**Background**
A builder of tracked yard robots sells one base machine with exchangeable front modules. It needs a robotic lawn mower module that its customers couple themselves and leave outdoors all season. The base drives, carries the battery and lifts the whole module by its coupling. With a module fitted, the base can't see ahead.

**Goals**
- Cut a swath of at least 450 mm, with 600 W of continuous cutting power from 36 V.
- Set the cut anywhere from 20 to 102 mm from the robot, against 300 N, end to end within 30 s.
- Follow ground that tilts 8° fore and aft and 6° sideways relative to the base.
- Keep hands and shoes from the blades on all sides, and let standing grass in at the front.
- Stand the blades still within 2 s of a stop signal, a lifted nose or a lost supply.
- Give the base forward sight by day and night, and report rain.
- Feel an obstacle at 0.4 m/s, in front and at the sides, and let the robot stop without a hard blow.

**Constraints**
- 4,000 modules a year.
- At most 800 mm wide, 850 mm long, 450 mm high and 38 kg. Each side's carrying point takes 160 N.
- The base takes four 16 mm shafts, 60 mm long, with a 12 mm latch groove 36 to 42 mm from the coupling face. They sit 168 mm apart, at 276 and 117.5 mm above the lawn. The connector is centred between the upper pair, at 280 mm.
- The base climbs 50 mm steps and 35° slopes; the module must follow.
- IPX6.
- The maker builds outdoor machines. Its tumbler takes no long or limp sheet parts, whose edges must be brushed by hand. Holes across a mould's opening are drilled afterwards, so they should be few.

## Design

I start with the load that the base puts on the module when it lifts it. I expect about 32 kg, or 316 N, and take it all as acting at mid-deck, 325 mm ahead of the coupling face. That makes 103 N m, and the shaft pairs are 158.5 mm apart, so each pair takes about 650 N. The other cases are a bump under the cutters, a step at the nose, and a height drive that stalls.

**Two discs in a short deck**

One 505 mm disc would need a guard about 525 mm long. Two smaller ones, side by side, need about 347 mm. The module comes out at 757 mm with two, so a single disc would take it past 900 mm, and the limit is 850. I choose two discs.

Their blade tips run on 127.3 mm radius. Level with each other, the discs would need a gap between the tips, and that leaves a strip of grass. I put the axes 250 mm apart across and 70 mm apart fore and aft. The swaths then overlap by 4.6 mm while the tips stay 5 mm apart, so nothing has to synchronise them. The cut is 505 mm wide.

One motor with a belt would have to follow the height travel with its belt among the clippings. Instead each disc sits on its own brushless motor: 300 W at 3,000 rpm is 0.95 N m, with 4 N m at peak. Together they draw 600 / 36 = 17 A, before losses. The tips run at 40 m/s. Each disc has five hardened stainless blades that swing away from a stone. A blade weighs about 3.3 g and pulls with 36 N (0.0033 × 314² × 0.11), which an M4 shoulder screw holds easily. If one is lost, the lower 6202 bearing sees some 60 N.

The motor cases are die-cast A380, turned where stator and bearings sit. The discs are pressed from 1.5 mm DC01.

**Raising the cut, not the deck**

I could lower the casters and skids, but then the drive lifts the deck with all its covers. Moving only the motors on a carrier means about 8 kg. Sliding posts would have their long seats in the dust above the cutters, so two pairs of 140 mm links on polymer bushes guide the carrier. Over ±41 mm they swing 17° and shift it 6 mm fore and aft. The motor openings in the deck are 7 mm longer for that.

A Tr12 × 3 screw lifts the carrier. At a friction of 0.15 it needs 1.3 N mm per newton, so the 0.65 N m worm gearmotor gives about 500 N against the 300 N asked. The thread holds itself without a brake. At 4 mm/s the 82 mm take 21 s. The controller limits a stall to about 1,000 N. Whether the 5 mm carrier plate stands that when it jams at one end is still to be worked out.

The carrier only hangs on the nut bar, so a hump can push it up by as much as 25 mm. The price is that the drive can push down a carrier that is packed with grass only after 25 mm of slack.

**Floating without scalping**

A deck fixed to the base would dig in at every hollow. A ball joint would also let it swing sideways. I use a cross pin for pitch, ±10°, and a spindle for roll, ±8°, joined by a welded yoke.

When the base lifts, the deck hangs on the lower pitch stop, 46 mm below the pin: 316 × 300 / 46 = 2.1 kN. Half of that acts on the stop pin at each yoke arm, about 70 mm from the hitch's cheek, and bends the 16 mm pin to 180 MPa. A shock of twice that would yield S235, so both hitch pins are 42CrMo4. The spindle's 20 mm journal sees 316 N at 174 mm, or 71 MPa, and is S355.

Two tension springs take about 20 N m off the nose, some 40 N at the casters. They are stretched by 21 mm and the float moves their ends by about 14, so they stay taut.

The frame is welded steel: a 2 mm deck plate on a hoop of 25 mm square tube, with a channel tower and two ribs that lead the load to the spindle. The hoop's halves are alike, one turned over. Most of the frame's sheet parts are laser cut; caster forks, links and blades, at 8,000 to 40,000 a year, are stamped.

**The step and the guards**

The casters have 100 mm wheels. A 50 mm step meets such a wheel at axle height, where pushing can't lift it. Two sloped steel shoes ahead of the wheels therefore ride up on the step first. Raising the casters by 50 mm takes 5.6° of pitch.

The blades have two barriers. A moulded guard moves with the carrier, its rim 6 mm below the blades, with slots at the front for the grass. Round the deck stand a comb that ends 52 mm above the lawn, skids at 15 mm and a rear guard at 36 mm. These stay put when the cut is high. The comb runs on round both corners, outside the casters' swing, to 16 mm from the skids; if it ended with the front bumper, some 95 mm would stay open there.

A hollow rubber bumper runs round front, sides and rear corners, with contact strips on foam inside. It gives at most 10.5 mm, and less over its screw bosses. Stopping from 0.4 m/s in that distance takes 7.6 m/s², too much for tracks on grass. A stereo camera and two ultrasonic sensors must slow the robot first.

**Covers, wiring and stopping**

Shell, hood, fascia and band are 3 mm ASA, which stands sunlight. For carrying, a grip bar under each shoulder passes its 160 N through a handle into the shell. The fascia's mould opens forward, so the lamp and camera openings come out of the tool; only the rain sensor's hole is drilled. The shell's holes for the fascia's screws lie across its own mould's opening and are drilled too. With three in the band and one in each pod, the covers have ten such holes. Skids, rear guard, discs and the boot's clamping frame are among the sheets that need brushing by hand.

Water drains through the covers' seams. The controller and the two motor drivers sit in a gasketed die-cast box that also cools the drivers, and every electric part outside it is sealed or varnished itself. The main harness passes both float axes in a slack bow. Each motor lead stands in a loop that follows the carrier.

Lifting the nose lets the casters drop 5 mm, away from a switch above each stem. That, the base's stop signal or a lost supply drops a relay, which lays the drivers' link on a 0.5 ohm resistor. Both cutters hold about 330 J; the resistor takes 1 kJ.

**Assembly and service**

The welded frame gets its bushes, casters and skids, then band and bumper. The hitch with its yoke slides in by the spindle. Carrier, links, height drive and motors follow, then the closed electronics box, the covers, guard and discs from below, and last the cover over the coupling. Blades change from below with one screw each. The covers lift off on looped leads.

**Check against the brief**

- Width 691 mm, length 757 mm, height about 405 mm: met.
- Mass 32.2 kg: met, to be confirmed on the scales.
- Swath 505 mm: met. 600 W at 36 V: the motors are rated for 2 × 300 W; whether their sealed cases shed the heat of that continuously is to be tested.
- Cut 20 to 102 mm, 500 N upward (some 80 N of it for the carrier), 21 s: met. Downward against 300 N: missed below 45 mm, where the slack leaves only the carrier's weight. The buyer has yet to say whether this is needed; if so, the carrier's float needs a lock. The screw has no hard stop at its lower end; limit switches and an encoder guard it.
- Float ±10° and ±8°: met.
- Shafts 16 × 60 mm, grooved to 12 mm from 36 to 42 mm, 168 mm apart at 276 and 117.5 mm, connector at 280 mm, all as asked: met.
- Sight, lamps and rain sensor: fitted; range to be tested.
- Blade stop: I estimate 1.5 s; to be tested.
- Guarding: missed in front, where a hand can get under the comb to the blades. Before release its tines must reach as low as foot and hand probes demand, in front and round the corners, clear of the casters' swing. Below 50 mm they must give way to a step, yet not to a hand or shoe, and how they do both is still to be worked out; longer tines may hold back more grass. All sides: to be tested with the probes, above all at the highest cut. How well standing grass passes comb and slots: to be tested.
- 50 mm step: to be tested. The cutters stop while the shoes carry the nose, because the casters then hang down. The carrier's ride-up shrinks above an 81 mm cut.
- 35° slope: the cutters stop beyond 40°; to be tested. At a sharp foot the comb touches some 13 mm before the shoes, so these must reach further forward. The 10° of pitch ends when the casters have risen about 90 mm, long before the tracks arrive; the buyer must confirm that the base lifts the coupling there.
- Feeling an obstacle in front and at the sides: contact strips fitted; to be tested.
- Soft stop from 0.4 m/s: missed by the bumper alone. Before release it must yield further, by a stroke still to be worked out from the tracks' delay and braking on wet grass: 30 mm of braking would take 0.4² / (2 × 0.03) = 2.7 m/s², and a delay of 0.05 s, which is a guess, another 20 mm. That adds about 40 mm in front and at each side, which the limits allow, but the shoes must meet the foot of a 35° slope before the bumper does, or it reports an obstacle there. The model doesn't have these changes to comb, bumper and shoes yet: it still shows the comb that ends 52 mm above the lawn, and the bumper that gives at most 10.5 mm and touches such a foot some 6 mm before the shoes.
- 160 N at each carrying point and IPX6: to be tested. Half of 316 N is already 158 N, and the larger bumper and comb add weight; if half the weighed module comes to more than 160 N, the points must be tested with that.

design.py (build123d, millimetres) builds the pieces and their assembly, and ends with product, the parts list, where each made piece names the folder of its shop programs. Its other words: bodies: what moves as one, the first standing still; joins: how the copies of a body hold; joints: a tree, each at 0 in the pose drawn; stops: copies that meet at the end of a range; loops: pins that close a linkage; couples: gears, screws, belts and cables; springs: their two ends; cables: drawn only; order: each copy with the way it comes from, and how far; show: about six seconds of the product at work; stands: false if it is held, hung or bolted down; mounted: what a wall, door or bench holds; along: threaded on before the wire is fixed; slings: cloth or cord fast to two bodies; part_of: the larger machine; yearly: how many are made in a year; spec: the ratings, loads, sizes and flows of such a product; drives: what moves each axis; tools: tool points with their payload; unit: two parts of one bought reducer or screw. Part 1 of 4:

FILE: design.py
"""Front mowing module of a tracked yard robot: a floating twin-disc deck on a hitch. The nose points to -y."""
import math
from functools import cache

from build123d import *


SIDES = (-1, 1)
UP, DOWN, FORE, AFT, RIGHT, LEFT = (0, 0, 1), (0, 0, -1), (0, -1, 0), (0, 1, 0), (1, 0, 0), (-1, 0, 0)
FRONT = Plane.XZ  # sketches in x and z; its normal points to the nose
FLANK = Plane.YZ  # sketches in y and z
CLINCH = {4: (5.4, 7.9), 5: (6.4, 8.7)}  # self-clinching nuts by thread: hole, body
DRAFT = 1.5  # of moulded wells
WALL = 3  # of the covers
COVE = WALL / 2  # radius of their inside corners
SEAM = 0.5  # between neighbouring covers
BOSS_D, PILOT_D, CLEAR_D = 8.4, 3.3, 4.6  # for 4.2 mm thread-forming screws
SMALL_BOSS_D, SMALL_PILOT_D = 6, 2.3  # for 2.9 mm ones
DECK_Z, DECK_T = 150, 2  # top and thickness of the deck plate
FOOT_Z = DECK_Z + WALL  # the shell stands on the band's flange
TOP_Z = 263  # the hood stands on the shell

# Bumper and comb.
BUMPER_Z, BUMPER_R, BUMPER_WALL, BUMPER_LEG = 82, 12, 2.5, -10.6
BUMPER_HALF, BUMPER_FRONT, BUMPER_BACK = 333.5, -343, 258  # its centre line
BUMPER_CORNERS = (152, 92)
TAIL_GAP = 152  # band and bumper end beside the hitch
RAIL_Z = BUMPER_Z - BUMPER_R + BUMPER_WALL
RAIL_SCREW_IN = 5.5  # inside the bumper's centre line
RAIL_SHARES = {"front": (0.06, 0.26, 0.42, 0.58, 0.74, 0.94), "side": (0.05, 0.27, 0.5, 0.73, 0.96)}  # screws along a section
BUMPER_COLLAR = ((11, 0), (6, 0.5), (None, BUMPER_WALL))  # its flange squeezes the rubber by a fifth
STRIP, STRIP_SPLIT = (4.5, 8.5), -5  # a contact strip's back and face; the front one runs on round the corners to this angle
CUSHION_Z, CUSHION_H = RAIL_Z + WALL, 12  # foam behind the strips, which gives way after they have switched
FRONT_LEAD, SIDE_LEAD = 0.135, 0.175  # the strips' leads, along the side section
PLUG_PASS = 12  # a hole that an M8 plug goes through
GROMMET = (20, 15)  # hole and bore
DECK_LEAD = (222, -165, GROMMET[0])  # the bumper leads' hole in the deck
TINE_PITCH, TINES, TINE_Z, TINE_IN = 21, 35, 52, 16
COMB_SPLIT = -14  # the comb runs on round the corners to this angle, beside the skids' front ends

# A plan row: half width at the front and at the back, front y, back y, front and back corner radius, z at y = 0, rise a mm of y.
BAND_ROWS = [
    (323, 323, -332.5, 247.5, 141.5, 81.5, RAIL_Z, 0),
    (322.5, 322.5, -332, 247, 141, 81, 96, 0),
    (321, 321, -328, 246, 143, 79, 116, 0),
    (320, 320, -327, 245, 142, 78, 117, 0),
    (318, 318, -324, 243, 141, 76, 134, 0),
    (313, 313, -318, 239, 137, 72, 143, 0),
    (303, 303, -289, 229, 130, 63, FOOT_Z, 0)]
BAND_MOUTH = (246, 246, -232, 172, 74, 20, 140, 0)
BAND_SCREWS = [(258, -130), (258, 12), (150, 184), (70, -243)]
BAND_HOLES, BAND_COLLAR = (11, 11, 11, 7.5), ((7, -WALL), (16, 0), (None, 0.5))  # the front pair locates the band; the others let it grow 2 mm
SHELL_SLOT = (10, 6.5)  # in band and deck, for the shell's screws
SHELL_ROWS = [
    (300, 300, -285, 226, 127, 60, FOOT_Z, 0),
    (295, 295, -281, 219, 122, 55, 234, 0.042),
    (292, 292, -278, 216, 119, 52, 239, 0.042),
    (207, 252, -214, 200, 68, 40, TOP_Z, 0)]
GUTTER, GUTTER_W, GUTTER_DEPTH = ((202, -146), (247, 156)), 3.5, 0.8  # a groove along each edge of the shell's flat top
SHELL_MOUTH = (166, 206, -176, 165, 45, 25, 250, 0)  # under the hood
HOOD_RIM_ROWS = [
    (194, 241, -205, 190, 58, 36, TOP_Z, 0),
    (191, 238, -202, 186, 56, 34, 281, -0.015),
    (187, 233, -198, 182, 54, 32, 286, -0.015)]
HOOD_FLANK_ROWS = [
    HOOD_RIM_ROWS[-1],
    (158, 192, -188, 170, 45, 31, 301, 0.02),
    (131, 155, -180, 157, 35, 29, 322, 0.08),
    (111, 132, -173, 143, 27, 27, 352, 0.17)]
HOOD_BEVEL_ROW = (93, 110, -153, 118, 15, 15, 392, 0.17)
CROWN = ((-166, 331), (-20, 376), (128, 406))  # the top panel's arch, y and z

# Handles, on the right side; the left one is its mirror image.
GRIP_PLAN = [(310, 155), (258, 143), (223, -78), (310, -150)]
GRIP_CORNERS = (14, 32)
GRIP_FOOT_Z, GRIP_LEG_X, GRIP_PROUD = 160, 276, 0.6
GRIP_LEG_CHAMFERS = ((-110, -1), (143, 1))
POCKET_Y, POCKET_X, POCKET_TOP_Z = (-85, 109), 246, 203
BENCH_Z = 216  # ledge inside the shell that the handles stand on
GRIP_SCREWS = [(262, -99), (268, 126)]
POCKET_SCREWS = [(256, -72), (256, 97)]
POCKET_BOSS = (11, 4.4, 24)  # outside, pilot, height
GRIP_BAR, GRIP_BAR_T, GRIP_BAR_SCREW, GRIP_BAR_BOSS = (22, 186, 20), 2.5, 80, 9  # the hollow bar with rounded edges that the fingers lift by
GRIP_BAR_AT = (282, sum(POCKET_Y) / 2, POCKET_TOP_Z - 2)
PAD_PLAN = [(320, 215), (254, 162), (214, -98), (320, -205)]
PAD_RISE = 1.6

# Fascia, lamps and camera.
FASCIA_HALF, FASCIA_Y = 170, -222
FASCIA_BENCH_Y, FASCIA_BENCH_Z, BENCH_DRAFT = -256, 211, 0.6
FASCIA_GATE, FASCIA_RELIEF = (0, SHELL_ROWS[0][2] + WALL / 2, FOOT_Z), (16, 4)  # under its lower edge; the vestige lies in a pocket of the band
FASCIA_SCREWS = [(160, 168), (160, 198)]  # x and z
LEAD_HOLE = (84, -238, 18)  # x, y and diameter
DISTRIBUTOR, DISTRIBUTOR_AT, DISTRIBUTOR_SCREW = (20, 90, 18), (184, -103, TOP_Z - WALL), 36  # the covers' leads plug in here
BRANCHES = [14 * k for k in range(-2, 3)]  # its sockets
LAMP = [(32, 174), (147, 174), (147, 202), (69, 202)]
LAMP_BOARD = (104, 42, 97, -269, 183)  # length, height, its middle's x, its face's y, its middle's z
LAMP_BOARD_HOLES = [(-37, -17), (37, -17)]
VISOR_ROWS = [(-285, 83, 53, 216, 254), (-218, 89, 58, 214, 263)]  # y, half width below and above, bottom, top
VISOR_FLOOR_Y, VISOR_RIM = -274, 3.5
LENS_X, LENS_Z, LENS_D = 31, 233, 16
CAMERA_SCREW_X, CAMERA_Y = 52, -263
RAIN_Y, RAIN_SIZE = -241, (20, 7)

# Hood, pods and badge.
NOSE_PLAN = [(-96, -215), (96, -215), (96, -197), (82, -184), (-82, -184), (-96, -197)]
POD_PLAN = [(124, -96), (152, -82), (184, -89), (184, -130), (174, -168), (152, -186), (120, -186), (101, -173), (111, -137)]
POD_NOTCH = (164, -179, 7)
POD_ROWS = [  # the brow: z, corner radius, outline
    (288, 20, [(96, -76), (96, -182), (176, -152), (189, -90)]),
    (314, 15, [(102, -84), (102, -170), (166, -140), (173, -108)]),
    (327, 10, [(108, -89), (108, -146), (157, -135), (163, -114)]),
    (333, 4, [(113, -95), (113, -122), (148, -128), (153, -118)])]
POD_SKIN = 2.2
POD_LAND = [(-122, 330.5), (-130, 331.8), (-134, 332.8), (-139, 334.8), (-147, 339), (-149, 350), (-120, 350)]  # y and z: the skin's upper edge ends in a land
POD_SCOOP = [(-13, -15), (13, -15), (15, 30), (-15, 30)]  # about the sensor; open above, to leave the mould
EYE = (157, -129, 317)
EYE_YAW, EYE_RISE, EYE_D = 45, 12, 20
POD_WELL, POD_WELL_Z = [(119, -99), (119, -150), (154, -143), (160, -104)], 296
POD_SCREWS = [(128, -139), (128, -108)]
POD_LEAD = (144, -115)
BADGE_Y, BADGE_SIZE = -111, (58, 52, 17)
HOOD_SCREWS = [(110, -190), (190, -50), (219, 120)]
NOSE_SCREWS = [(62, -193)]
HOOD_GATE, NOSE_GATE = (140, HOOD_RIM_ROWS[0][3], TOP_Z), (0, HOOD_RIM_ROWS[0][2], TOP_Z)  # under the rims
GATE_RELIEF = (13, 4.4)  # their vestiges lie in pockets of the shell
NECK_HALF, NECK_TOP_Z, NECK_Y = 108, 311, 150  # opening for the boot

# Hitch, cover, handle and boot.
HITCH_HALF, HITCH_T = 124, 3
HITCH_Y, HITCH_Z = (258, 322), (128, 322)
HITCH_TOP = HITCH_Z[1] + HITCH_T
HITCH_WINDOW = (86, 164, 298)  # half width, bottom, top
HITCH_BACK_Z = 244  # lower edge of the coupling face
SHAFT_X, SHAFT_Z = 84, 276  # the shafts that enter the base
SHAFT_STEPS = [(12, -5), (16, 0), (12, 36), (16, 42), (None, 60)]  # diameter from that z on
HEEL, HEEL_Z = (6, 25), 117.5  # the bar with the lower pair of shafts
SOCKET_Z, SOCKET_D, SOCKET_HOLES = 280, 30, 31  # module connector
COVER_SECTION = [(132, 235), (128.5, 329), (123, 341), (110, 349), (54, 362)]
COVER_SIDE = [(272, 255), (324, 255), (325, 265), (346, 265), (402, 305), (400, 370), (250, 370), (250, 326.5), (262, 326.5)]
COVER_Y = 255
COVER_WELL = (62, 46, 335)  # half width above and below, back y
COVER_SLOT = (56, 9)  # inner end, in the handle's well, and width
LOCK_Y, LOCK_Z, LOCK_X, LOCK_BAR = 284, 333, 106, (4, 50, 26.5)  # the bar: diameter, length, distance from the lever
LOCK_STEPS = [(5.9, -8), (8, 0.65), (None, 35)]
LOCK_GROOVE = (4, -3.8, -3.05)  # for an E-clip DIN 6799 4
LOCK_PIVOT, LOCK_LEG, LOCK_HALF, LOCK_HOLE = 13, 11, 7.5, 5.3  # the lever's pivot behind its face, its leg beside the stem
LOCK_SWING, LOCK_TURN = 90, 90  # upright and turned along the cover's slot, a lock lets the cover lift off
LOCK_PIN = (3, 10, 6.5, 7)  # it turns under the catch's hook: diameter, length, distance from the lever, reach
CATCH = (25, -13, 7)  # width, bottom and top about the stem
BOW_Y, BOW_TOP, BOW_HALF, BOW_BEND, BOW_SECTION = 296, 382, 46, 22, (17, 24)
BOOT_Z, BOOT_WALL, BOOT_FLANGE = 230, 2, (120, 91, 3)
BOOT_FOLDS = [(256, 102, 75), (240, 89, 68), (226, 101, 75), (212, 89, 68), (198, 101, 75), (184, 89, 68), (165, 100, 73)]  # y, half width, half height
BOOT_FRAME_T, BOOT_SPACER = 1.5, (7, 4.3, 2.5)  # the spacers let the boot be squeezed by a sixth
BOOT_LIP, BOOT_RING = (146, 104, 3), (174, 128, 2)  # opening and thickness of the front lip; the ring that clamps it
RING_SCREWS = [(80, BOOT_Z + rise) for rise in (-32, 32)]
BOOT_SCREWS = [(112, BOOT_Z + rise) for rise in (-82, 0, 82)]

# Float
PITCH_Y, PITCH_Z = 300, 197
PITCH_RANGE, ROLL_RANGE = 10, 8
PITCH_STOP_R, ROLL_STOP_R, STOP_PIN_D = 46, 30, 16
BUFFER, BUFFER_LENGTHS = (22, 16.1), {"Pitch": 2 * (HITCH_HALF - HITCH_T), "Roll": 14}
PIN_D, PIN_LENGTH, PIN_TAP = 15.95, 2 * HITCH_HALF - 0.4, 20
YOKE_TUBE, YOKE_SEAT = (28, 17, 2 * (HITCH_HALF - HITCH_T - 1.8)), (18, 17)
ARM_X, ARM_T = 50, 6
ARM = [(182, 179), (272, 179), (274, 135), (324, 135), (320, 217), (232, 217), (223, 236), (201, 236), (192, 215), (182, 215)]
YOKE_WEB_Y, YOKE_WEB_H = (186, 246), 46
SPRING_X, SPRING_D, SPRING_WIRE, SPRING_ROD_D = 32, 24, 3, 12
SPRING_TOP, SPRING_FOOT = (280, 296), (212, 223)
SPRING_HOOK = (SPRING_ROD_D + SPRING_WIRE) / 2 + 0.1  # from a rod's axis to the hook's wire
SPRING_LENGTH = math.dist(SPRING_TOP, SPRING_FOOT) + 2 * SPRING_HOOK
ROLL_TUBE, ROLL_TUBE_Y = (32, 23), (94, 172)
SPINDLE_Y = ROLL_TUBE_Y[1] + 1.9
SPINDLE_STEPS = [(25, -82), (19.94, 0), (12.9, 81.8), (12, 84.5), (None, 103.5)]
SPINDLE_RELIEF = (9.4, 84.5, 87.5)

# Frame
DECK_PLAN = (286, -270, 208, 105)  # half width, front, back, corner radius
TUBE, TUBE_WALL, TUBE_BEND = 25, 1.5, 100
TUBE_X, TUBE_Y = 281, (-265, 203)
TUBE_Z = DECK_Z - DECK_T - TUBE / 2
TOWER_HALF, TOWER_T, TOWER_Y, TOWER_TOP = 45, 3, (100, 163), 260
BULKHEAD = (104, 306, 2)  # half width, top, thickness
HARNESS_HOLE = (-59, 262, GROMMET[0])
RIB_X, RIB_T, RIB_NOSE_Y = 58.5, 2.5, -85  # two ribs lead the deck's weight to the tower
RIB = [(RIB_NOSE_Y, DECK_Z), (TOWER_Y[1], DECK_Z), (TOWER_Y[1], 218), (104, 218), (56, 186), (RIB_NOSE_Y, 160)]
TIE, TIE_Y, TIE_Z = (16, 10, RIB_X + RIB_T + 1 - TOWER_HALF + TOWER_T), 118, 203  # tubes from the tower to the ribs
CRASH_BAR, CRASH_Y, CRASH_Z = (20, 1.5, 350), -318, 86  # square tube behind the front bumper: width, wall, length
BRACKET_X, BRACKET_T = 107, 3
RAMP, RAMP_ANGLE, RAMP_TAIL, RAMP_BEND = (25, 4), 24, (30, 20), 8  # shoes that lift the casters onto a step: flat bar, slope, the tail's slope and length
RAMP_NOSE, RAMP_LOW_Z = (-317, 55), 19  # on the bar's centre line
CLIP_X, CLIP_Y, CLIP_D = 215, (30, -50), (12, 9)  # P-clips for the left and the right run of leads
CLIP_REACH = {12: 13.5, 9: 13}  # from the lead to the screw
SHELF_T = 5
SHELF_SCREWS = [(30, 116), (30, 148)]
SKID_T, SKID_Z, SKID_LENGTH, SKID_RUNNER = 2, 15, 438, 210  # the runner lies below the blades' bolts at the lowest cut
SKIRT_FOOT, SKIRT_EDGE_Z, SKIRT_END_Z = 13, 36, 85  # of skids and rear guard: the lower flange, and their edges where they meet
SKIRT_SCREW_IN = 4  # inside the tube's middle, so that a driver passes the lower flange
SKID_Y, SKID_SCREWS = -5, (-75, -25, 25, 75)
RIVET_NUT = (9, 10, 14)  # M6: hole, countersunk head, length
FLAP_T, FLAP_HALF, FLAP_SCREWS = 1.5, 290.5, (-150, -50, 50, 150)

# Casters
TRAIL = 26
WHEEL_D, WHEEL_W, RIM_D = 100, 28, 88
FORK_T, FORK_GAP, FORK_TOP, FORK_LENGTH = 4, 40, 110, 44
SWIVEL_Z = (116, 180)
SWIVEL_D = 28
BUSH = (16, 18, 17, 24, 1)  # of swivels and pitch joint: bore, outside, length, flange, its thickness
CASTER_DROP = 5  # a caster falls so far when the deck is lifted
CASTER_REACH, CASTER_ANGLE = TUBE_BEND - TUBE / 2 - SWIVEL_D / 2 - 0.02, math.radians(18)  # the socket is welded into the hoop's corner
CASTER_X, CASTER_Y = TUBE_X - TUBE_BEND + CASTER_REACH * math.sin(CASTER_ANGLE), TUBE_Y[0] + TUBE_BEND - CASTER_REACH * math.cos(CASTER_ANGLE)
STEM_GROOVE = (12, SWIVEL_Z[1] + BUSH[4] + CASTER_DROP, SWIVEL_Z[1] + BUSH[4] + CASTER_DROP + 1.35)  # for an E-clip DIN 6799 12
STEM_STEPS = [(14, FORK_TOP - FORK_T), (24, FORK_TOP), (15.93, SWIVEL_Z[0] - BUSH[4]), (None, STEM_GROOVE[1] + 5)]
SWITCH, LIFT_GAP = (8, 22), 1.5  # inductive switches; one looks down on each stem
LIFT_BRACKET = (18, 3, 27, 206)  # width, thickness, its back behind the stem, top

# Cutting height
CUT_HEIGHTS = (20, 102)
CUT_HEIGHT = sum(CUT_HEIGHTS) / 2
BLADE_DROP = 40  # from the carrier's top to the blades' underside
CARRIER_Z, CARRIER_T, CARRIER_SIZE = CUT_HEIGHT + BLADE_DROP, 5, (406, 128)
LINK_LENGTH, LINK_W, LINK_T = 140, 24, 4
LINK_NOSE, LINK_TUBE = 34, (18, 14)  # ahead of the mast, a tube ties each pair of links against roll
LINK_Y, LINK_Z = (0, LINK_LENGTH), (166, 240)
LINK_X = TOWER_HALF + 1.5
LINK_PIN_D, LINK_PIN_HALF = 7.95, 54.5
LINK_GROOVE = (6, LINK_X + 4.6, LINK_X + 5.35)  # for an E-clip DIN 6799 6
MAST_Y = -20
MAST_SIDE = [(MAST_Y + 6, CARRIER_Z), (62, CARRIER_Z), (62, 214), (14, 214), (14, 254), (MAST_Y + 6, 254)]
SCREW_Y, NUT_Z, NUT_SWAY = 45, 200, 7
SCREW_LEAD, SCREW_END_Z = 3, 141
NUT_BAR = (83.2, 30, 16)  # the mast's sides keep it from turning
TRUNNION, TRUNNION_TAP, CARRIER_FLOAT = (10, 4), 14, 25  # the carrier hangs on two screw heads, and can ride up off them
GAITER_D, GAITER_T = 26, 1.5
NUT_SCREW_X = 17
DRIVE_Z = TOWER_TOP + 2 * SHELF_T  # top of the drive plate
BLOCK = (40, 60, 35, 10)  # bearing block: width, length, height, offset from the screw
GEARBOX_SCREWS = [(15, -13), (15, 35)]
COUPLING_STEPS = [(14, 8), (18, 10), (None, 33)]
COUPLING_BORE = [(10.03, 8), (8.03, 19), (None, 33)]
COUPLING_PIN_Z, COUPLING_SET_Z = 14, 26
LIMIT_X, LIMIT_GAP = 25, 2  # set on the switch's thread
SWITCH_RAIL, SWITCH_RAIL_Y = (20, 3, 116), 68  # it hangs from the drive plate

# Cutters, about the motor's axis with z = 0 on the carrier
CUTTER_X, CUTTER_Y, STAGGER = 125, 9, 35  # the swaths overlap by 4.6; the blades' tips stay 5 apart
CUTTERS = [(s * CUTTER_X, CUTTER_Y + s * STAGGER) for s in SIDES]
CUTTER_ANGLE = math.degrees(math.atan2(STAGGER, CUTTER_X))
MOTOR_FLANGE_D, MOTOR_PCD, MOTOR_PILOT_D = 118, 106, 36
SHIELD_T, CAN_FLANGE_T, CAN_TOP, CAN_ROOF, DOME_TOP = 5, 6, 73, 5, 87
SPIGOT_TOP, ORING_CORD, ORING_CHAMFER = SHIELD_T + 6, 1.5, 2
STATOR_D, STATOR_BORE, STATOR_Z, STACK = 85, 63, 22, 23
BEARING_Z = (1, 63)
SEAL_Z, SEAL_D = -9, 26
GLAND_R, CAN_TURNS = 32.5, (90, 0)  # the left can is turned inward, where its lead's loop has room
MOTOR_LOOPS = ([(0.02, 268), (0.14, 305), (0.5, 321), (0.86, 304)], [(0.05, 258), (0.21, 299), (0.55, 323), (0.87, 305)])  # share of the way from gland to plug, and z
MOTOR_SHAFT_STEPS = [(11.98, -29.5), (15.01, -11), (21, BEARING_Z[0] + 11), (24, 14), (20, 18), (19, 35), (15.01, BEARING_Z[1]), (None, 75)]  # the rotor hub's seat is knurled
KEY = (4, 12, -20, 2.5)  # DIN 6885: width, length, middle z, depth in the shaft
ROTOR_HUB_STEPS = [(55, 18), (50.96, 20), (None, 47)]
ROTOR_HUB_BORE = [(19.96, 18), (42, 34), (None, 47)]
DISC_T, DISC_D, DISC_HOLE, DISC_Z = 1.5, 220, 24, -30
DISC_LINE = [(0, DISC_Z), (46, DISC_Z), (74, 1 - BLADE_DROP), (DISC_D / 2, 1 - BLADE_DROP)]  # its underside
HUB_STEPS = [(DISC_HOLE - 0.1, DISC_Z), (62, DISC_Z + DISC_T), (43, -20), (None, -7)]
SUPPORT_WASHER, HUB_WASHER = (18, 12, 1.2), (20, 5.3, 4)  # hardened; the hub is clamped between them
HUB_BORE = [(12, DISC_Z), (38, MOTOR_SHAFT_STEPS[1][1] - SUPPORT_WASHER[2]), (None, -7)]
HUB_PCD = 50
BLADES, BLADE_R = 5, 100
BLADE, BLADE_EYE, BLADE_HOLE, BLADE_BEVEL = (36, 18, 0.8), 9, 7.3, 20
GUARD_R, GUARD_T, GUARD_HOLE, GUARD_WAIST = 137, 3, 50, 130
GUARD_SKIRT = BLADE_DROP - CARRIER_T + 6  # its rim lies below the blades and their bolts, and meets the ground first
GUARD_SLOT, GUARD_SLOTS, GUARD_PITCH = (11, 15), 22, 20  # they let the grass in at the front
GUARD_SCREWS = [(s * along, s * across) for along, across in ((60, 48), (60, -48), (195, 0)) for s in SIDES]
GUARD_CLEAR_D, GUARD_PLAY, GUARD_SPRUE_RELIEF = 4.8, 1.5, 8  # ISO 273 coarse, with the outer pair slotted by so much; a hole in the carrier clears the sprue's vestige

# Electronics
BOX_Y, BOX, BOX_WALL, BOX_RIM = -152, (232, 106, 50), 3, (9, 4)
BOX_FEET, BOX_FOOT_Z = [(72, -28), (104, 12)], 10  # away from the boards' through-hole pins
HEAT_PAD = (34, 26, 2, 5)  # on a pedestal under each driver: width, length, gap, y
LID_SCREWS = [(x, y) for x in (12 - BOX[0] / 2, 0, BOX[0] / 2 - 12) for y in (-BOX[1] / 2 - 4.5, BOX[1] / 2 + 4.5)]
LID_T, GASKET_T, LID_SPACER = 2, 3, (7, 4.3, 2)  # the spacers let the foam be squeezed by a third
LID_Z = BOX[2] + LID_SPACER[2]
BOARD_T, BOARD_Z = 1.6, 13
CONTROLLER, DRIVER, DRIVER_X = (92, 92), (60, 92), 79
GLAND_Z, GLAND_RING = 30, (1.2, 1)  # its sealing ring, free and squeezed
GLANDS = [((-1, 0), 0, 20, 12), ((1, 0), -22, 20, 0)]  # wall, place along it, thread, bore; the second takes the covers' socket
MOTOR_SOCKETS, LEAD_SOCKETS = [(s * DRIVER_X, 27) for s in SIDES], [(20 * k, 2) for k in range(-4, 5)]  # in the lid
RELAY, RELAY_AT, RELAY_SCREW = (30, 30, 26), (-79, -26), 9  # under the lid
RESISTOR, RESISTOR_AT, RESISTOR_SCREW = (80, 36, 10), (55, -27), 32
COVER_PLUG_END, LEAD_PLUG_END = 54, 32


def lean(height, angle=DRAFT):
    return height * math.tan(math.radians(angle))


def polar(r, angle):
    return r * math.cos(math.radians(angle)), r * math.sin(math.radians(angle))


def both(points):
    return [(s * p[0], *p[1:]) for p in points for s in SIDES]


def pair(shape):
    return [shape, shape.mirror(Plane.YZ)]


def inset(row, inward, down=0.0):
    front, back, y0, y1, r0, r1, z, rise = row
    return (front - inward, back - inward, y0 + inward, y1 - inward, r0 - inward, r1 - inward, z - down, rise)


def plan(row):
    """A row's outline: four round corners joined by their tangents."""
    front, back, y0, y1, r0, r1, z, rise = row
    stretch = math.hypot(1, rise)
    a, b = Vector(front - r0, y0 * stretch + r0), Vector(back - r1, y1 * stretch - r1)
    turn = math.degrees(math.atan2((b - a).Y, (b - a).X) - math.acos((r0 - r1) / (b - a).length))
    right = [a + polar(r0, t) for t in (-90, turn / 2 - 45, turn)] + [b + polar(r1, t) for t in (turn, turn / 2 + 45, 90)]
    p = right + [Vector(-v.X, v.Y) for v in reversed(right)]
    edges = [e for k in (0, 3, 6, 9) for e in (Edge.make_three_point_arc(*p[k:k + 3]), Edge.make_line(p[k + 2], p[(k + 3) % 12]))]
    return Plane((0, 0, z), x_dir=(1, 0, 0), z_dir=(0, -rise, 1)) * Wire(edges)


def stack(rows, ruled=True):
    return Solid.make_loft([plan(r) for r in rows], ruled)


def grown(points, by):
    """An anticlockwise polygon with each side moved outward."""
    pts = [Vector(*p) for p in points]
    normals = [Vector((b - a).Y, -(b - a).X).normalized() for a, b in zip(pts, pts[1:] + pts[:1])]
    return [tuple(p + (m + n) * (by / (1 + m.dot(n))))[:2] for p, m, n in zip(pts, normals[-1:] + normals, normals)]


def outline(points, radii=0):
    """A polygon's wire, with a radius for all corners or for each."""
    pts = [Vector(*p) for p in points]
    radii = radii if isinstance(radii, (list, tuple)) else [radii] * len(pts)
    corners = []
    for a, p, b, r in zip(pts[-1:] + pts, pts, pts[1:] + pts[:1], radii):
        u, v = (a - p).normalized(), (b - p).normalized()
        half = math.radians(u.get_angle(v)) / 2
        corners.append([p + u * (r / math.tan(half)), p + (u + v).normalized() * (r / math.sin(half) - r), p + v * (r / math.tan(half))] if r > 0 else [p])
    edges = []
    for here, there in zip(corners, corners[1:] + corners[:1]):
        edges += [Edge.make_three_point_arc(*here)] if len(here) == 3 else []
        edges += [Edge.make_line(here[-1], there[0])] if (here[-1] - there[0]).length > 1e-5 else []
    return Wire(edges)


def prism(points, start, end, radii=0, flare=0.0, plane=Plane.XY, by=0.0):
    """A polygon on plane, grown by some, from start to end along the normal; it flares toward end by that angle."""
    radii = radii if isinstance(radii, (list, tuple)) else [radii] * len(points)
    wires = [plane.offset(h) * outline(grown(points, g), [max(r + g, 0.3) if r else 0 for r in radii]) for h, g in ((start, by), (end, by + lean(abs(end - start), flare)))]
    return Solid.make_loft(wires, True) if flare else Solid.extrude(Face(wires[0]), plane.z_dir * (end - start))


def oblong(x0, x1, y0, y1):
    return [(x0, y0), (x1, y0), (x1, y1), (x0, y1)]


def centred(width, length):
    return oblong(-width / 2, width / 2, -length / 2, length / 2)


def block(x0, x1, y0, y1, z0, z1):
    return Solid.make_box(x1 - x0, y1 - y0, z1 - z0, Plane((x0, y0, z0)))


def peg(at, way, d, length, flare=0.0):
    """A round boss, pin or hole from at along way; it flares by that angle."""
    plane = Plane(at, z_dir=way)
    return Solid.make_cone(d / 2, d / 2 + lean(length, flare), length, plane) if flare else Solid.make_cylinder(d / 2, length, plane)


def contour(steps, inside=False, edge=0.5):
    """Radius and z along a stepped shaft or bore, with its outer corners chamfered."""
    way, points = (1 if inside else -1), []
    for k, ((d, z0), (following, z1)) in enumerate(zip(steps, steps[1:])):
        r = d / 2
        points += [(r + way * edge, z0), (r, z0 + edge)] if k == 0 or (steps[k - 1][0] - d) * way > 0 else [(r, z0)]
        points += [(r, z1 - edge), (r + way * edge, z1)] if following is None or (following - d) * way > 0 else [(r, z1)]
    return [p for p, before in zip(points, points[-1:] + points) if math.dist(p, before) > 0.001]


def section(outer, inner=None, radii=0):
    """The half section of a round piece, ready to revolve about z."""
    return Plane.XZ * Face(outline(outer + (inner[::-1] if inner else [(0, outer[-1][1]), (0, outer[0][1])]), radii))


def groove(d, z0, z1):
    return Solid.revolve(Plane.XZ * Face(outline(oblong(d / 2, d / 2 + 6, z0, z1))), 360, Axis.Z)


def arc_slot(centre, radius, angle, swing, width, plane):
    """The way that a stop of that width takes when it swings about centre."""
    with BuildSketch(plane) as slot:
        with BuildLine(mode=Mode.PRIVATE) as path:
            CenterArc(centre, radius, angle - swing, 2 * swing)
        SlotArc(path.edges()[0], width)
    return slot.sketch


def corners(body, way):
    """The edges at which two walls of a body turn sharply outward (1) or inward (-1); low steps are no walls."""
    walls = {}
    for face in body.faces():
        if 2 * face.area / face.outer_wire().length > COVE + 0.5:
            for edge in face.edges():
                walls.setdefault(edge, []).append((face, edge))
    sharp = []
    for (first, edge), (second, _) in (sides for sides in walls.values() if len(sides) == 2):
        one, other = first.normal_at(edge @ 0.5), second.normal_at(edge @ 0.5)
        if one.get_angle(other) > 35 and way * one.cross(other).dot(edge % 0.5) > 0:
            sharp.append(edge)
    return sharp


def coved(body, way, where=lambda middle: True, radius=COVE):
    """The body with those of its corners rounded whose middle lies there."""
    return body.solid().fillet(radius, [edge for edge in corners(body, way) if where(edge @ 0.5)])


def tapped(at, way, d, depth, pitch):
    """A blind tapped hole, with the tap drill's point beyond the thread."""
    core, deep = d - pitch, depth + 3 * pitch
    hole = Solid.revolve(section([(d / 2, 0), (d / 2, depth), (core / 2, depth), (core / 2, deep), (0, deep + 0.3 * core)], [(0, 0)]), 360, Axis.Z)
    return Plane(at, z_dir=way) * hole


# Shell, handles and fascia. A body(d) is the outer form d below its surface; inner forms run out through the open side.

def shell_loft(d):
    foot, wall, edge, top = SHELL_ROWS
    return stack([inset(foot, d, max(d, 0)), inset(wall, d, 0.3 * d), inset(edge, 0.7 * d, 0.8 * d), inset(top, 0.2 * d, d)])


def grip_pad(d):
    """The raised field round a handle."""
    foot, wall, edge, top = SHELL_ROWS
    raised = stack([inset(wall, 0.7 * d + 4, d + 4), inset(edge, 0.7 * d + 1.5, 0.8 * d - PAD_RISE), inset(top, 0.2 * d - 7, d + 0.7)])
    return raised & prism(PAD_PLAN, 200, 280, (0, 12, 25, 0), -3, by=2 - 0.6 * d)


@cache
def shell_skin(d):
    with BuildPart() as skin:
        add(shell_loft(d))
        add(pair(grip_pad(d)))
    return skin.part


def grip_chamfers(by):
    foot, corners = GRIP_FOOT_Z - by, [(y + way * by * 0.4, way) for y, way in GRIP_LEG_CHAMFERS]
    return [prism([(y - way * 5, foot - 5), (y + way * 60, foot - 5), (y + way * 60, foot + 60)][::way], 200, 330, plane=FLANK) for y, way in corners]


def grip_pocket():
    return prism(oblong(270, 320, POCKET_Y[0] + 1.5, POCKET_Y[1] - 1.5), POCKET_TOP_Z, 150, flare=0.55)


def grip_zone(by):
    """The room that a handle takes in the shell's side."""
    with BuildPart() as zone:
        add(prism(GRIP_PLAN, GRIP_FOOT_Z - by, 280, (0, *GRIP_CORNERS, 0), DRAFT, by=by - 2))
        add(grip_chamfers(by), mode=Mode.SUBTRACT)
    return zone.part


def grip_well(d):
    with BuildPart() as bench:
        add(prism(oblong(180, GRIP_LEG_X - d, -200, 200), BENCH_Z - d, 140, flare=DRAFT))
        add(prism(oblong(POCKET_X, 330, *POCKET_Y), 130, 230, 6, DRAFT, by=d), mode=Mode.SUBTRACT)
    return grip_zone(d + SEAM / 2) - bench.part


def fascia_zone(by, z0):
    return prism(oblong(-FASCIA_HALF + 1, FASCIA_HALF - 1, -330, FASCIA_Y - 1), z0, 280, 5, 1, by=by)


def fascia_well(d):
    with BuildPart() as well:
        add(fascia_zone(d + SEAM / 2, FOOT_Z + WALL - d + 0.5))
        add(prism(oblong(-220, 220, FASCIA_BENCH_Y + d, -150), FASCIA_BENCH_Z - d, 140, flare=BENCH_DRAFT), mode=Mode.SUBTRACT)
    return coved(coved(well.part, -1, radius=COVE + WALL - d), 1, lambda p: p.Y > FASCIA_BENCH_Y - WALL and p.Z < TOP_Z, COVE + d)


def bench_wall_y(z, d=0):
    return FASCIA_BENCH_Y + d - lean(FASCIA_BENCH_Z - d - z, BENCH_DRAFT)


def neck(top):
    return prism([(-NECK_HALF - 3, 140), (NECK_HALF + 3, 140), (NECK_HALF, top), (-NECK_HALF, top)], -NECK_Y, -240, (0, 0, 25, 25), plane=FRONT)


@cache
def shell_body(d, skin=shell_skin):
    with BuildPart() as body:
        add(skin(d))
        add(pair(grip_well(d)), mode=Mode.SUBTRACT)
        add(fascia_well(d), mode=Mode.SUBTRACT)
    return body.part


DISTRIBUTOR_SCREWS = [(DISTRIBUTOR_AT[0], DISTRIBUTOR_AT[1] + s * DISTRIBUTOR_SCREW) for s in SIDES]


def gutter():
    nose, tail = (Vector(*p, TOP_Z) for p in GUTTER)
    return prism(oblong(0, (tail - nose).length, -GUTTER_W / 2, GUTTER_W / 2), 0.3, -GUTTER_DEPTH, flare=-45, plane=Plane(nose, x_dir=tail - nose, z_dir=UP))


@cache
def make_shell(drilled=True):
    outside, pilot, height = POCKET_BOSS
    with BuildPart() as shell:
        add(coved(shell_body(0), -1, lambda p: p.Y > FASCIA_BENCH_Y and abs(p.X) > FASCIA_HALF))
        hollow = coved(shell_body(WALL, shell_loft), 1, lambda p: p.Y > FASCIA_BENCH_Y - WALL and p.Z > FOOT_Z + COVE and (p.Z < BENCH_Z or abs(p.X) < FASCIA_HALF + WALL))
        add(coved(hollow, 1, lambda p: p.Z > BENCH_Z and FASCIA_HALF + 2 * WALL < abs(p.X) < GRIP_LEG_X + WALL and p.Y > GRIP_PLAN[-1][1]), mode=Mode.SUBTRACT)
        add(pair(grip_pad(WALL) - grip_zone(2 * WALL + SEAM)), mode=Mode.SUBTRACT)
        add(pair(gutter()), mode=Mode.SUBTRACT)
        add([Pos(x, y - math.copysign(2, y)) * prism(centred(*GATE_RELIEF), TOP_Z - GUTTER_DEPTH, TOP_Z + 1, 1, 10) for x, y, _ in (HOOD_GATE, NOSE_GATE)], mode=Mode.SUBTRACT)
        add([peg((x, y, GRIP_FOOT_Z - 1.5), way, outside, length, -1) for x, y in both(POCKET_SCREWS) for way, length in ((DOWN, GRIP_FOOT_Z - 1.5 - FOOT_Z), (UP, height - 5))])
        add([stack([SHELL_MOUTH, inset(SHELL_MOUTH, 0.5, -20)]), neck(NECK_TOP_Z)], mode=Mode.SUBTRACT)
        add(prism(oblong(-FASCIA_HALF + 0.5, FASCIA_HALF - 0.5, -300, SHELL_ROWS[0][2] + WALL + 0.6), 150, 157, flare=1), mode=Mode.SUBTRACT)  # the fascia passes the floor's edge
        holes = [peg((x, y, FOOT_Z - 1), UP, pilot + 0.2, height + 3, -0.5) for x, y in both(POCKET_SCREWS)]
        holes += [peg((x, y, BENCH_Z - 5), UP, CLEAR_D, 7) for x, y in both(GRIP_SCREWS)]
        holes += [peg((x, y, TOP_Z - 5), UP, CLEAR_D, 7) for x, y in both(HOOD_SCREWS + NOSE_SCREWS) + DISTRIBUTOR_SCREWS]
        holes += [peg((x, y, FASCIA_BENCH_Z - 5), UP, d, 7) for x, y, d in both([LEAD_HOLE])]
        holes += [peg((x, FASCIA_BENCH_Y - 3, z), AFT, CLEAR_D, 8) for x, z in both(FASCIA_SCREWS) if drilled]
        add(holes, mode=Mode.SUBTRACT)
    return shell.part


def bosses(places, way, length, within, d=BOSS_D):
    """Screw bosses from their seats up into a cover's wall."""
    return [peg(p, way, d, length, 0.6) & within for p in places]


def pilots(places, way, length, within, d=PILOT_D):
    """Their pilot holes, cored down to the wall."""
    return [peg(Vector(p) - Vector(way), way, d + 0.2, min(length, 11 * d), -0.5) & within for p in places]


GRIP_BAR_SCREWS = [(GRIP_BAR_AT[0], GRIP_BAR_AT[1] + s * GRIP_BAR_SCREW) for s in SIDES]


@cache
def make_right_handle():
    seats = [(x, y, BENCH_Z) for x, y in GRIP_SCREWS] + [(x, y, GRIP_BAR_AT[2] + GRIP_BAR_BOSS) for x, y in GRIP_BAR_SCREWS]
    inside, middle = shell_skin(WALL - GRIP_PROUD), shell_skin(1)
    with BuildPart() as handle:
        add(shell_skin(-GRIP_PROUD) & grip_zone(-SEAM / 2))
        add(inside, mode=Mode.SUBTRACT)
        for y, way in zip(POCKET_Y, SIDES):  # the pocket's cheeks
            ends = sorted((y - way, y + way * 1.6))
            add(prism(oblong(GRIP_LEG_X + 4, 310, *ends), GRIP_FOOT_Z + 0.6, 270, flare=0.55) & middle)
        add(coved(handle.part, -1, lambda p: GRIP_FOOT_Z + WALL < p.Z < BENCH_Z, COVE / 2), mode=Mode.REPLACE)
        for (x, y), cheek in zip(GRIP_SCREWS, POCKET_Y):  # ribs that take the lift from the cheeks to the screws
            reach = Vector(GRIP_LEG_X + 8 - x, cheek - y)
            add(prism(oblong(0, reach.length, -1, 1), 1, 50, flare=0.55, plane=Plane((x, y, BENCH_Z), x_dir=reach, z_dir=UP)) & middle)
        add(grip_pocket(), mode=Mode.SUBTRACT)
        add(bosses(seats, UP, 50, middle))
        add(pilots(seats, UP, 50, shell_skin(WALL)), mode=Mode.SUBTRACT)
    return handle.part


def make_left_handle():
    with BuildPart() as handle:
        add(make_right_handle().mirror(Plane.YZ))
    return handle.part


def grip_bar_body(d):
    width, length, height = GRIP_BAR
    with BuildPart() as body:
        with BuildSketch(Plane.XY.offset(height)):
            RectangleRounded(width - 2 * d, length - 2 * d, 8 - d)
        extrude(amount=d - height, taper=1)
        fillet(body.edges().group_by(Axis.Z)[0], 6 - d)
    return body.part


def make_grip_bar():
    with BuildPart() as bar:
        add(grip_bar_body(0))
        add(grip_bar_body(GRIP_BAR_T), mode=Mode.SUBTRACT)
        add([peg((0, s * GRIP_BAR_SCREW, GRIP_BAR_BOSS), DOWN, BOSS_D, GRIP_BAR_BOSS - 1, 1) for s in SIDES])
        add([peg((0, s * GRIP_BAR_SCREW, 0), UP, CLEAR_D, GRIP_BAR_BOSS, 0.6) for s in SIDES], mode=Mode.SUBTRACT)
    return bar.part


def visor_outline(row):
    y, low, high, z0, z1 = row
    return [(-low, z0), (low, z0), (high, z1), (-high, z1)]


def visor(d):
    """The camera's hood."""
    return Solid.make_loft([FRONT.offset(-row[0]) * outline(grown(visor_outline(row), -d), max(4.5 - d, 1)) for row in VISOR_ROWS], True)


def visor_mouth(by, depth):
    return prism(visor_outline(VISOR_ROWS[0]), -VISOR_FLOOR_Y, -VISOR_FLOOR_Y + depth, 6, 3 * (depth > 5), FRONT, by - VISOR_RIM - 0.6)


FRONT_LEAN = Vector(0, SHELL_ROWS[1][2] - SHELL_ROWS[0][2], SHELL_ROWS[1][6] + SHELL_ROWS[1][7] * SHELL_ROWS[1][2] - FOOT_Z).normalized()
LAMP_PLANE = Plane(Vector(0, SHELL_ROWS[0][2], FOOT_Z) - FRONT_LEAN * FOOT_Z, x_dir=RIGHT, z_dir=(0, -FRONT_LEAN.Z, FRONT_LEAN.Y))
LAMP_CORNERS = (1.5, 4, 4, 8)
LAMP_SCREWS = [(LAMP_BOARD[2] + x, LAMP_BOARD[3], LAMP_BOARD[4] + z) for x, z in LAMP_BOARD_HOLES]
VISOR_RISE = Vector(0, VISOR_ROWS[1][0] - VISOR_ROWS[0][0], VISOR_ROWS[1][4] - VISOR_ROWS[0][4]).normalized()
RAIN_PLANE = Plane(Vector(0, VISOR_ROWS[0][0], VISOR_ROWS[0][4]) + VISOR_RISE * ((RAIN_Y - VISOR_ROWS[0][0]) / VISOR_RISE.Y), x_dir=RIGHT, z_dir=(0, -VISOR_RISE.Z, VISOR_RISE.Y))


@cache
def fascia_body(d):
    with BuildPart() as body:
        add(shell_skin(d) & block(-200, 200, -300, -200, 140, 280))
        add(visor(d))
        if d:
            add(prism(visor_outline(VISOR_ROWS[0]), -VISOR_FLOOR_Y - d, 295, 6, 3, FRONT, -0.6), mode=Mode.SUBTRACT)
        else:
            add(visor_mouth(0, 20), mode=Mode.SUBTRACT)
    return body.part


@cache
def make_fascia(drilled=True):
    seats = [(x, bench_wall_y(z) - 0.05, z) for x, z in both(FASCIA_SCREWS)]
    camera = [(x, CAMERA_Y, LENS_Z - 4) for x in (-CAMERA_SCREW_X, CAMERA_SCREW_X)]
    with BuildPart() as fascia:
        add(fascia_body(0) & fascia_zone(-SEAM / 2, 140))
        add(coved(fascia_body(WALL), 1, lambda p: abs(p.X) < LENS_X and p.Y < CAMERA_Y and p.Z > BENCH_Z - WALL), mode=Mode.SUBTRACT)
        add(bosses(seats, FORE, 40, shell_skin(1.5)) + bosses(both(LAMP_SCREWS), FORE, 20, shell_skin(1.5), SMALL_BOSS_D))
        add([peg(p, FORE, SMALL_BOSS_D, CAMERA_Y - VISOR_FLOOR_Y - 1, 0.6) for p in camera])
        add(pilots(seats, FORE, 40, shell_skin(WALL - 0.3)) + pilots(both(LAMP_SCREWS), FORE, 20, shell_skin(WALL - 0.3), SMALL_PILOT_D), mode=Mode.SUBTRACT)
        add([peg(p, FORE, SMALL_PILOT_D, CAMERA_Y - VISOR_FLOOR_Y - 2) for p in camera], mode=Mode.SUBTRACT)
        add(pair(prism(LAMP, 1, -WALL - 1, LAMP_CORNERS, 5, LAMP_PLANE)), mode=Mode.SUBTRACT)
        add([peg((x, VISOR_FLOOR_Y - 1, LENS_Z), AFT, LENS_D + 0.4, 6) for x in (-LENS_X, LENS_X)], mode=Mode.SUBTRACT)
        if drilled:
            add(peg(RAIN_PLANE.origin + RAIN_PLANE.z_dir, -RAIN_PLANE.z_dir, 5, 6), mode=Mode.SUBTRACT)
    return fascia.part


@cache
def make_right_lens():
    with BuildPart() as lens:
        add(prism(LAMP, 0, -WALL - 0.12, LAMP_CORNERS, 5, by=-0.1))
        add(prism(LAMP, -WALL - 0.12, -WALL - 1.7, LAMP_CORNERS, 2, by=2))  # the flange that is bonded behind the fascia
        add(prism(LAMP, -2, -WALL - 2, (3.5, 4, 4, 8), 5, by=-2), mode=Mode.SUBTRACT)
    return lens.part


def make_left_lens():
    with BuildPart() as lens:
        add(make_right_lens().mirror(Plane.YZ))
    return lens.part


def make_camera_mask():
    with BuildPart() as mask:
        add(prism(visor_outline(VISOR_ROWS[0]), 0, 1, 6, by=-VISOR_RIM - 0.9))
        with Locations((-LENS_X, LENS_Z), (LENS_X, LENS_Z)):
            Hole(LENS_D / 2 + 0.2)
    return mask.part


# Hood, nose panel and pods.

def crown(d=0):
    return Edge.make_three_point_arc(*[(y, z - 1.04 * d) for y, z in CROWN])


@cache
def hood_skin(d):
    foot, rim, edge = HOOD_RIM_ROWS
    flank = [inset(r, 0.72 * d, 0.72 * d) for r in HOOD_FLANK_ROWS]
    with BuildSketch(FLANK.offset(-200)) as sky:
        with BuildLine():
            arch = crown(d)
            add(arch)
            nose, tail = arch @ 0 - (arch % 0) * 15, arch @ 1 + (arch % 1) * 30
            Polyline(arch @ 1, tail, (tail.X, 460), (nose.X, 460), nose, arch @ 0)
        make_face()
    with BuildPart() as skin:
        add(stack([flank[-1], inset(HOOD_BEVEL_ROW, 0.72 * d, 0.72 * d)]))
        extrude(sky.sketch, amount=400, dir=RIGHT, mode=Mode.SUBTRACT)
        add(stack(flank, ruled=False))
        add(stack([inset(foot, d, max(d, 0)), inset(rim, d, 0.4 * d), flank[0]]))
    return skin.part


def badge_plane():
    arch = crown()
    t = min((k / 200 for k in range(201)), key=lambda t: abs((arch @ t).X - BADGE_Y))
    return Plane((0, (arch @ t).X, (arch @ t).Y), x_dir=RIGHT, z_dir=(0, -(arch % t).Y, (arch % t).X)).offset(-0.9)


def nose_zone(by):
    return prism(NOSE_PLAN, 320, 255, flare=1, by=by - 0.5)


@cache
def hood_body(d):
    with BuildPart() as body:
        add(hood_skin(d))
        add(pair(prism(POD_WELL, POD_WELL_Z - d, 345, 5, DRAFT, by=d)), mode=Mode.SUBTRACT)
    return body.part

@cache
def make_hood():
    seats = [(x, y, TOP_Z) for x, y in both(HOOD_SCREWS)]
    with BuildPart() as hood:
        add(coved(hood_body(0), -1))
        add(coved(hood_body(WALL), 1, lambda p: p.Z > TOP_Z + WALL), mode=Mode.SUBTRACT)
        add([nose_zone(SEAM / 2), neck(NECK_TOP_Z)], mode=Mode.SUBTRACT)
        add(prism(centred(*BADGE_SIZE[:2]), 0, 2, BADGE_SIZE[2], 25, badge_plane(), 0.2), mode=Mode.SUBTRACT)
        add(bosses(seats, UP, 60, hood_skin(1.5)))
        add(pilots(seats, UP, 60, hood_skin(WALL + 0.3)), mode=Mode.SUBTRACT)
        add([peg((x, y, POD_WELL_Z - 5), UP, d, 6) for places, d in ((POD_SCREWS, CLEAR_D), ([POD_LEAD], PLUG_PASS)) for x, y in both(places)], mode=Mode.SUBTRACT)
    return hood.part


@cache
def make_nose_panel():
    seats = [(x, y, TOP_Z) for x, y in both(NOSE_SCREWS)]
    with BuildPart() as panel:
        add(hood_skin(0) & nose_zone(-SEAM / 2))
        add(hood_skin(WALL), mode=Mode.SUBTRACT)
        add(bosses(seats, UP, 60, hood_skin(1.5)))
        add(pilots(seats, UP, 60, hood_skin(WALL + 0.3)), mode=Mode.SUBTRACT)
    return panel.part


def make_badge():
    with BuildPart() as badge:
        with BuildSketch():
            RectangleRounded(*BADGE_SIZE)
        extrude(amount=1.5)
    return badge.part


EYE_WAY = Vector(*polar(math.cos(math.radians(EYE_RISE)), EYE_YAW - 90), math.sin(math.radians(EYE_RISE)))


def pod_zone():
    with BuildPart() as zone:
        with BuildSketch(Plane.XY.offset(270)):
            with BuildLine():
                Spline(*POD_PLAN, periodic=True)
            make_face()
            with Locations(POD_NOTCH[:2]):
                Circle(POD_NOTCH[2], mode=Mode.SUBTRACT)
        extrude(amount=80, dir=UP)
    return zone.part


def pod_brow(d):
    """The brow that holds the sensor."""
    with BuildPart() as brow:
        add(Solid.make_loft([Plane.XY.offset(z - 0.8 * d) * outline(grown(points, -0.7 * d), r - 0.7 * d) for z, r, points in POD_ROWS]))
        add(prism(POD_SCOOP, -d, 40, (12, 12, 0, 0), 20, Plane(EYE, x_dir=Vector(UP).cross(EYE_WAY), z_dir=EYE_WAY), 0.7 * d), mode=Mode.SUBTRACT)
    return brow.part


@cache
def pod_body(d):
    with BuildPart() as body:
        add(hood_skin(d - POD_SKIN - 0.2) & block(80, 210, -200, -60, 275, 360))
        add(Pos(0, 0, -d) * prism(POD_LAND, 70, 120, plane=FLANK), mode=Mode.SUBTRACT)
        add(pod_brow(d))
    return body.part


@cache
def make_right_pod(drilled=True):
    seats = [(x, y, POD_WELL_Z) for x, y in POD_SCREWS]
    with BuildPart() as pod:
        add(pod_body(0) & pod_zone())
        add(pod_body(POD_SKIN), mode=Mode.SUBTRACT)
        add(bosses(seats, UP, 50, pod_body(1.1)))
        add(pilots(seats, UP, 50, pod_body(POD_SKIN + 0.3)), mode=Mode.SUBTRACT)
        if drilled:
            add(peg(Vector(EYE) + EYE_WAY, -EYE_WAY, EYE_D - 3, 5), mode=Mode.SUBTRACT)
    return pod.part


def make_left_pod():
    with BuildPart() as pod:
        add(make_right_pod().mirror(Plane.YZ))
    return pod.part


# Band, bumper and comb.

def bumper_path(part, inward=0.0, split=-45):
    """The centre line of the "front" or the right "side" section, from left to right and from nose to tail."""
    r0, r1 = (r - inward for r in BUMPER_CORNERS)
    a = Vector(BUMPER_HALF - BUMPER_CORNERS[0], BUMPER_FRONT + BUMPER_CORNERS[0], BUMPER_Z)
    b = Vector(BUMPER_HALF - BUMPER_CORNERS[1], BUMPER_BACK - BUMPER_CORNERS[1], BUMPER_Z)
    left = Vector(-a.X, a.Y, a.Z)
    bend = lambda centre, r, t0, t1: Edge.make_three_point_arc(*[centre + polar(r, t) for t in (t0, (t0 + t1) / 2, t1)])
    if part == "front":
        return Wire([bend(left, r0, -180 - split, -90), Edge.make_line(left + (0, -r0), a + (0, -r0)), bend(a, r0, -90, split)])
    return Wire([bend(a, r0, split, 0), Edge.make_line(a + (r0, 0), b + (r1, 0)), bend(b, r1, 0, 90), Edge.make_line(b + (0, r1), (TAIL_GAP, b.Y + r1, b.Z))])


def along_bumper(part, points, radii=0, ends=(0, 1), split=-45):
    """A section, drawn outward and upward from the bumper's centre line, swept along it."""
    path = bumper_path(part, 0, split) if ends == (0, 1) else bumper_path(part, 0, split).trim(*ends)
    plane = Plane(path @ 0, x_dir=(path % 0).cross(Vector(UP)), z_dir=-(path % 0))
    return Solid.sweep(plane * Face(outline(points, radii)), path)


def rail_screws(part):
    path = bumper_path(part, RAIL_SCREW_IN)
    return [tuple(path @ t)[:2] for t in RAIL_SHARES[part]]


def strip_lead(share, inward, rise=3):
    """Where a contact strip's lead passes the band."""
    path = bumper_path("side")
    way = Vector(UP).cross(path % share)
    return path @ share + way * inward + (0, 0, rise), way


def shell_slot(x, y):
    return Pos(x, y) * prism(centred(*SHELL_SLOT), DECK_Z - 4, FOOT_Z + 1, 3)


RAIL_SCREWS = rail_screws("front") + both(rail_screws("side"))
COMB_SCREWS = RAIL_SCREWS[:len(RAIL_SHARES["front"]) + 2]  # the front ones and the first of each side


def band_rows(d):
    return [inset(r, d * k, d * down) for r, k, down in zip(BAND_ROWS, (1, 1, 1, 1, 0.95, 0.6, 0.25), (1, 0, 0.3, 0.3, 0.3, 0.8, 1))]


@cache
def band_body(d):
    return stack(band_rows(d))


@cache
def make_band(drilled=True):
    floor = RAIL_Z - BUMPER_Z
    root, top = BAND_ROWS[0][0] - BUMPER_HALF - 0.2, floor + WALL
    rail = [(-12, floor), (-1, floor), (-1.1, top), (root, top), (root, top + 2), (-12, top + 2)], (0, 0, 0, COVE, 0, 0)  # its edge ends the bumper's stroke before the strips are crushed
    with BuildPart() as band:
        add(band_body(0))
        add(coved(band_body(WALL), 1, lambda p: p.Z > BUMPER_Z), mode=Mode.SUBTRACT)
        add(block(-TAIL_GAP, TAIL_GAP, SHELL_ROWS[0][3], 270, 60, 160), mode=Mode.SUBTRACT)
        add([along_bumper("front", *rail), *pair(along_bumper("side", *rail))])
        add([peg((x, y, RAIL_Z + 1), UP, BOSS_D, 14, -0.6) for x, y in RAIL_SCREWS])
        add([stack([BAND_MOUTH, inset(BAND_MOUTH, 0.5, -20)]), prism(oblong(-60, 60, 160, 200), 160, 140, 8, DRAFT)], mode=Mode.SUBTRACT)  # the notch passes the roll stop
        holes = [peg((x, y, RAIL_Z - 1), UP, PILOT_D + 0.2, 17, -0.5) for x, y in RAIL_SCREWS]
        holes += [peg((x, y, DECK_Z - 1), UP, d, 5) for x, y, d in both([*[(*p, d) for p, d in zip(BAND_SCREWS, BAND_HOLES)], (CASTER_X, CASTER_Y, SWIVEL_D + 14)])]
        holes += [shell_slot(*p) for p in both(POCKET_SCREWS)]
        holes.append(Pos(FASCIA_GATE[0], FASCIA_GATE[1] + 1) * prism(centred(*FASCIA_RELIEF), FOOT_Z - GUTTER_DEPTH, FOOT_Z + 1, 1, 10))
        if drilled:
            holes += [peg(*strip_lead(FRONT_LEAD, 9), PLUG_PASS, 7), *pair(peg(*strip_lead(SIDE_LEAD, 9), PLUG_PASS, 7))]
        add(holes, mode=Mode.SUBTRACT)
    return band.part


def bumper(part, drilled):
    out, room, leg = BUMPER_R, BUMPER_R - BUMPER_WALL, BUMPER_LEG
    with BuildPart() as roll:
        add(along_bumper(part, oblong(leg, out, -out, out), (0, out, out, 0)))
        add(along_bumper(part, oblong(leg - 1, room, -room, room), (0, room, room, 0)), mode=Mode.SUBTRACT)
        if drilled:
            add([peg((x, y, RAIL_Z - 4), UP, BUMPER_COLLAR[1][0] + 0.2, 5) for x, y in rail_screws(part)], mode=Mode.SUBTRACT)
    return roll.part


def make_front_bumper(drilled=True):
    return bumper("front", drilled)


def make_right_bumper(drilled=True):
    return bumper("side", drilled)


def make_left_bumper():
    with BuildPart() as roll:
        add(make_right_bumper().mirror(Plane.YZ))
    return roll.part


def cushion(part):
    path, floor = bumper_path(part, RAIL_SCREW_IN), CUSHION_Z - BUMPER_Z
    with BuildPart() as foam:
        add(along_bumper(part, oblong(BAND_ROWS[0][0] - BUMPER_HALF, STRIP[0], floor, floor + CUSHION_H), ends=(0.001, 0.999)))
        add([prism(oblong(-5, 5, -4.5, 12), RAIL_Z, RAIL_Z + 20, 3, plane=Plane(tuple(path @ t)[:2], x_dir=path % t, z_dir=UP)) for t in RAIL_SHARES[part]], mode=Mode.SUBTRACT)  # round the band's bosses
    return foam.part


def make_front_cushion():
    return cushion("front")


def make_side_cushion():
    return cushion("side")


def make_contact_strip(part, side=1):
    back, face = STRIP
    with BuildPart() as strip:
        body = along_bumper(part, [(back, -4.5), (face, -3.5), (face, 3.5), (back, 4.5)], 0, (0.001, 0.999), STRIP_SPLIT)
        add(body if side > 0 else body.mirror(Plane.YZ))
    return strip.part


def make_comb():
    top = -BUMPER_R
    path = bumper_path("front", TINE_IN, COMB_SPLIT)
    with BuildPart() as comb:
        add(along_bumper("front", [(-TINE_IN - 7, top - WALL), (-0.5, top - WALL), (-0.3, top), (-TINE_IN - 7.2, top)], split=COMB_SPLIT))
        tines = []
        for k in range(TINES):
            t = 0.5 + (k - (TINES - 1) / 2) * TINE_PITCH / path.length
            root = Plane(tuple(path @ t)[:2], x_dir=path % t, z_dir=UP)
            tines.append(Solid.make_loft([root.offset(z) * outline(oblong(-w, w, y0, y1)) for z, w, y0, y1 in ((BUMPER_Z + top - 1, 1.5, -5, 6), (TINE_Z, 1, -1, 3))], True))
        add(tines)
        add([peg((x, y, BUMPER_Z + top - 4), UP, CLEAR_D, 5) for x, y in COMB_SCREWS], mode=Mode.SUBTRACT)
    return comb.part


# Connection cover, boot and hitch handle.

@cache
def cover_body(d):
    high, low, back = COVER_WELL
    floor = HITCH_TOP + WALL
    half = [(x, z - d * (k == 0)) for k, (x, z) in enumerate(COVER_SECTION)]
    arch = grown(half + [(-x, z) for x, z in reversed(half)], -d)
    well = [(-low, floor), (low, floor), (high - 2, floor + 13), (high + 1, 375), (-high - 1, 375), (2 - high, floor + 13)]
    with BuildPart() as hollow:
        add(prism(well, -240, -360, plane=FRONT, by=d))
        add(prism(oblong(-high - 4, high + 4, 220, back), floor - 10, 380, 12, 3, by=d - 2), mode=Mode.INTERSECT)
    with BuildPart() as body:
        add(prism(arch, -240, -420, [0, *[14 - d] * 3, 0, 0, *[14 - d] * 3, 0], plane=FRONT))
        add(prism(oblong(-160, 160, COVER_Y + d, 440), 326, 380, flare=-4), mode=Mode.INTERSECT)
        add(prism(arch, -COVER_Y - d - 0.3, -420, [0, *[14 - d] * 3, 0, 0, *[14 - d] * 3, 0], plane=FRONT) & block(-160, 160, 240, 420, 220, 326))
        add(hollow.part, mode=Mode.SUBTRACT)
    return body.part


def lock_slots():
    inner, width = COVER_SLOT
    return pair(prism(oblong(inner, 150, LOCK_Y - width / 2, LOCK_Y + width / 2), LOCK_Z - 4.05, 370, 2, 1))


@cache
def make_cover():
    with BuildPart() as cover:
        add(cover_body(0))
        add(cover_body(WALL), mode=Mode.SUBTRACT)
        add(prism(COVER_SIDE, -150, 150, plane=FLANK), mode=Mode.INTERSECT)
        add(lock_slots(), mode=Mode.SUBTRACT)
        add(prism(centred(2 * BOW_HALF + BOW_SECTION[0], BOW_SECTION[1]), HITCH_TOP - 2, 345, 5, 1, Plane.XY.shift_origin((0, BOW_Y, 0)), 0.2), mode=Mode.SUBTRACT)  # the handle's feet locate it
    return cover.part


def boot_body(d):
    (y0, w0, h0), *folds, (y1, w1, h1) = BOOT_FOLDS
    rows = [(y0 + 3, w0 + 1, h0 + 1), (y0, w0, h0), *folds, (y1 + BOOT_LIP[2], w1 - 2, h1 - 1)] if d else BOOT_FOLDS
    return Solid.make_loft([FRONT.offset(-y) * outline(oblong(d - w, w - d, BOOT_Z - h + d, BOOT_Z + h - d), 24 - d) for y, w, h in rows], True)
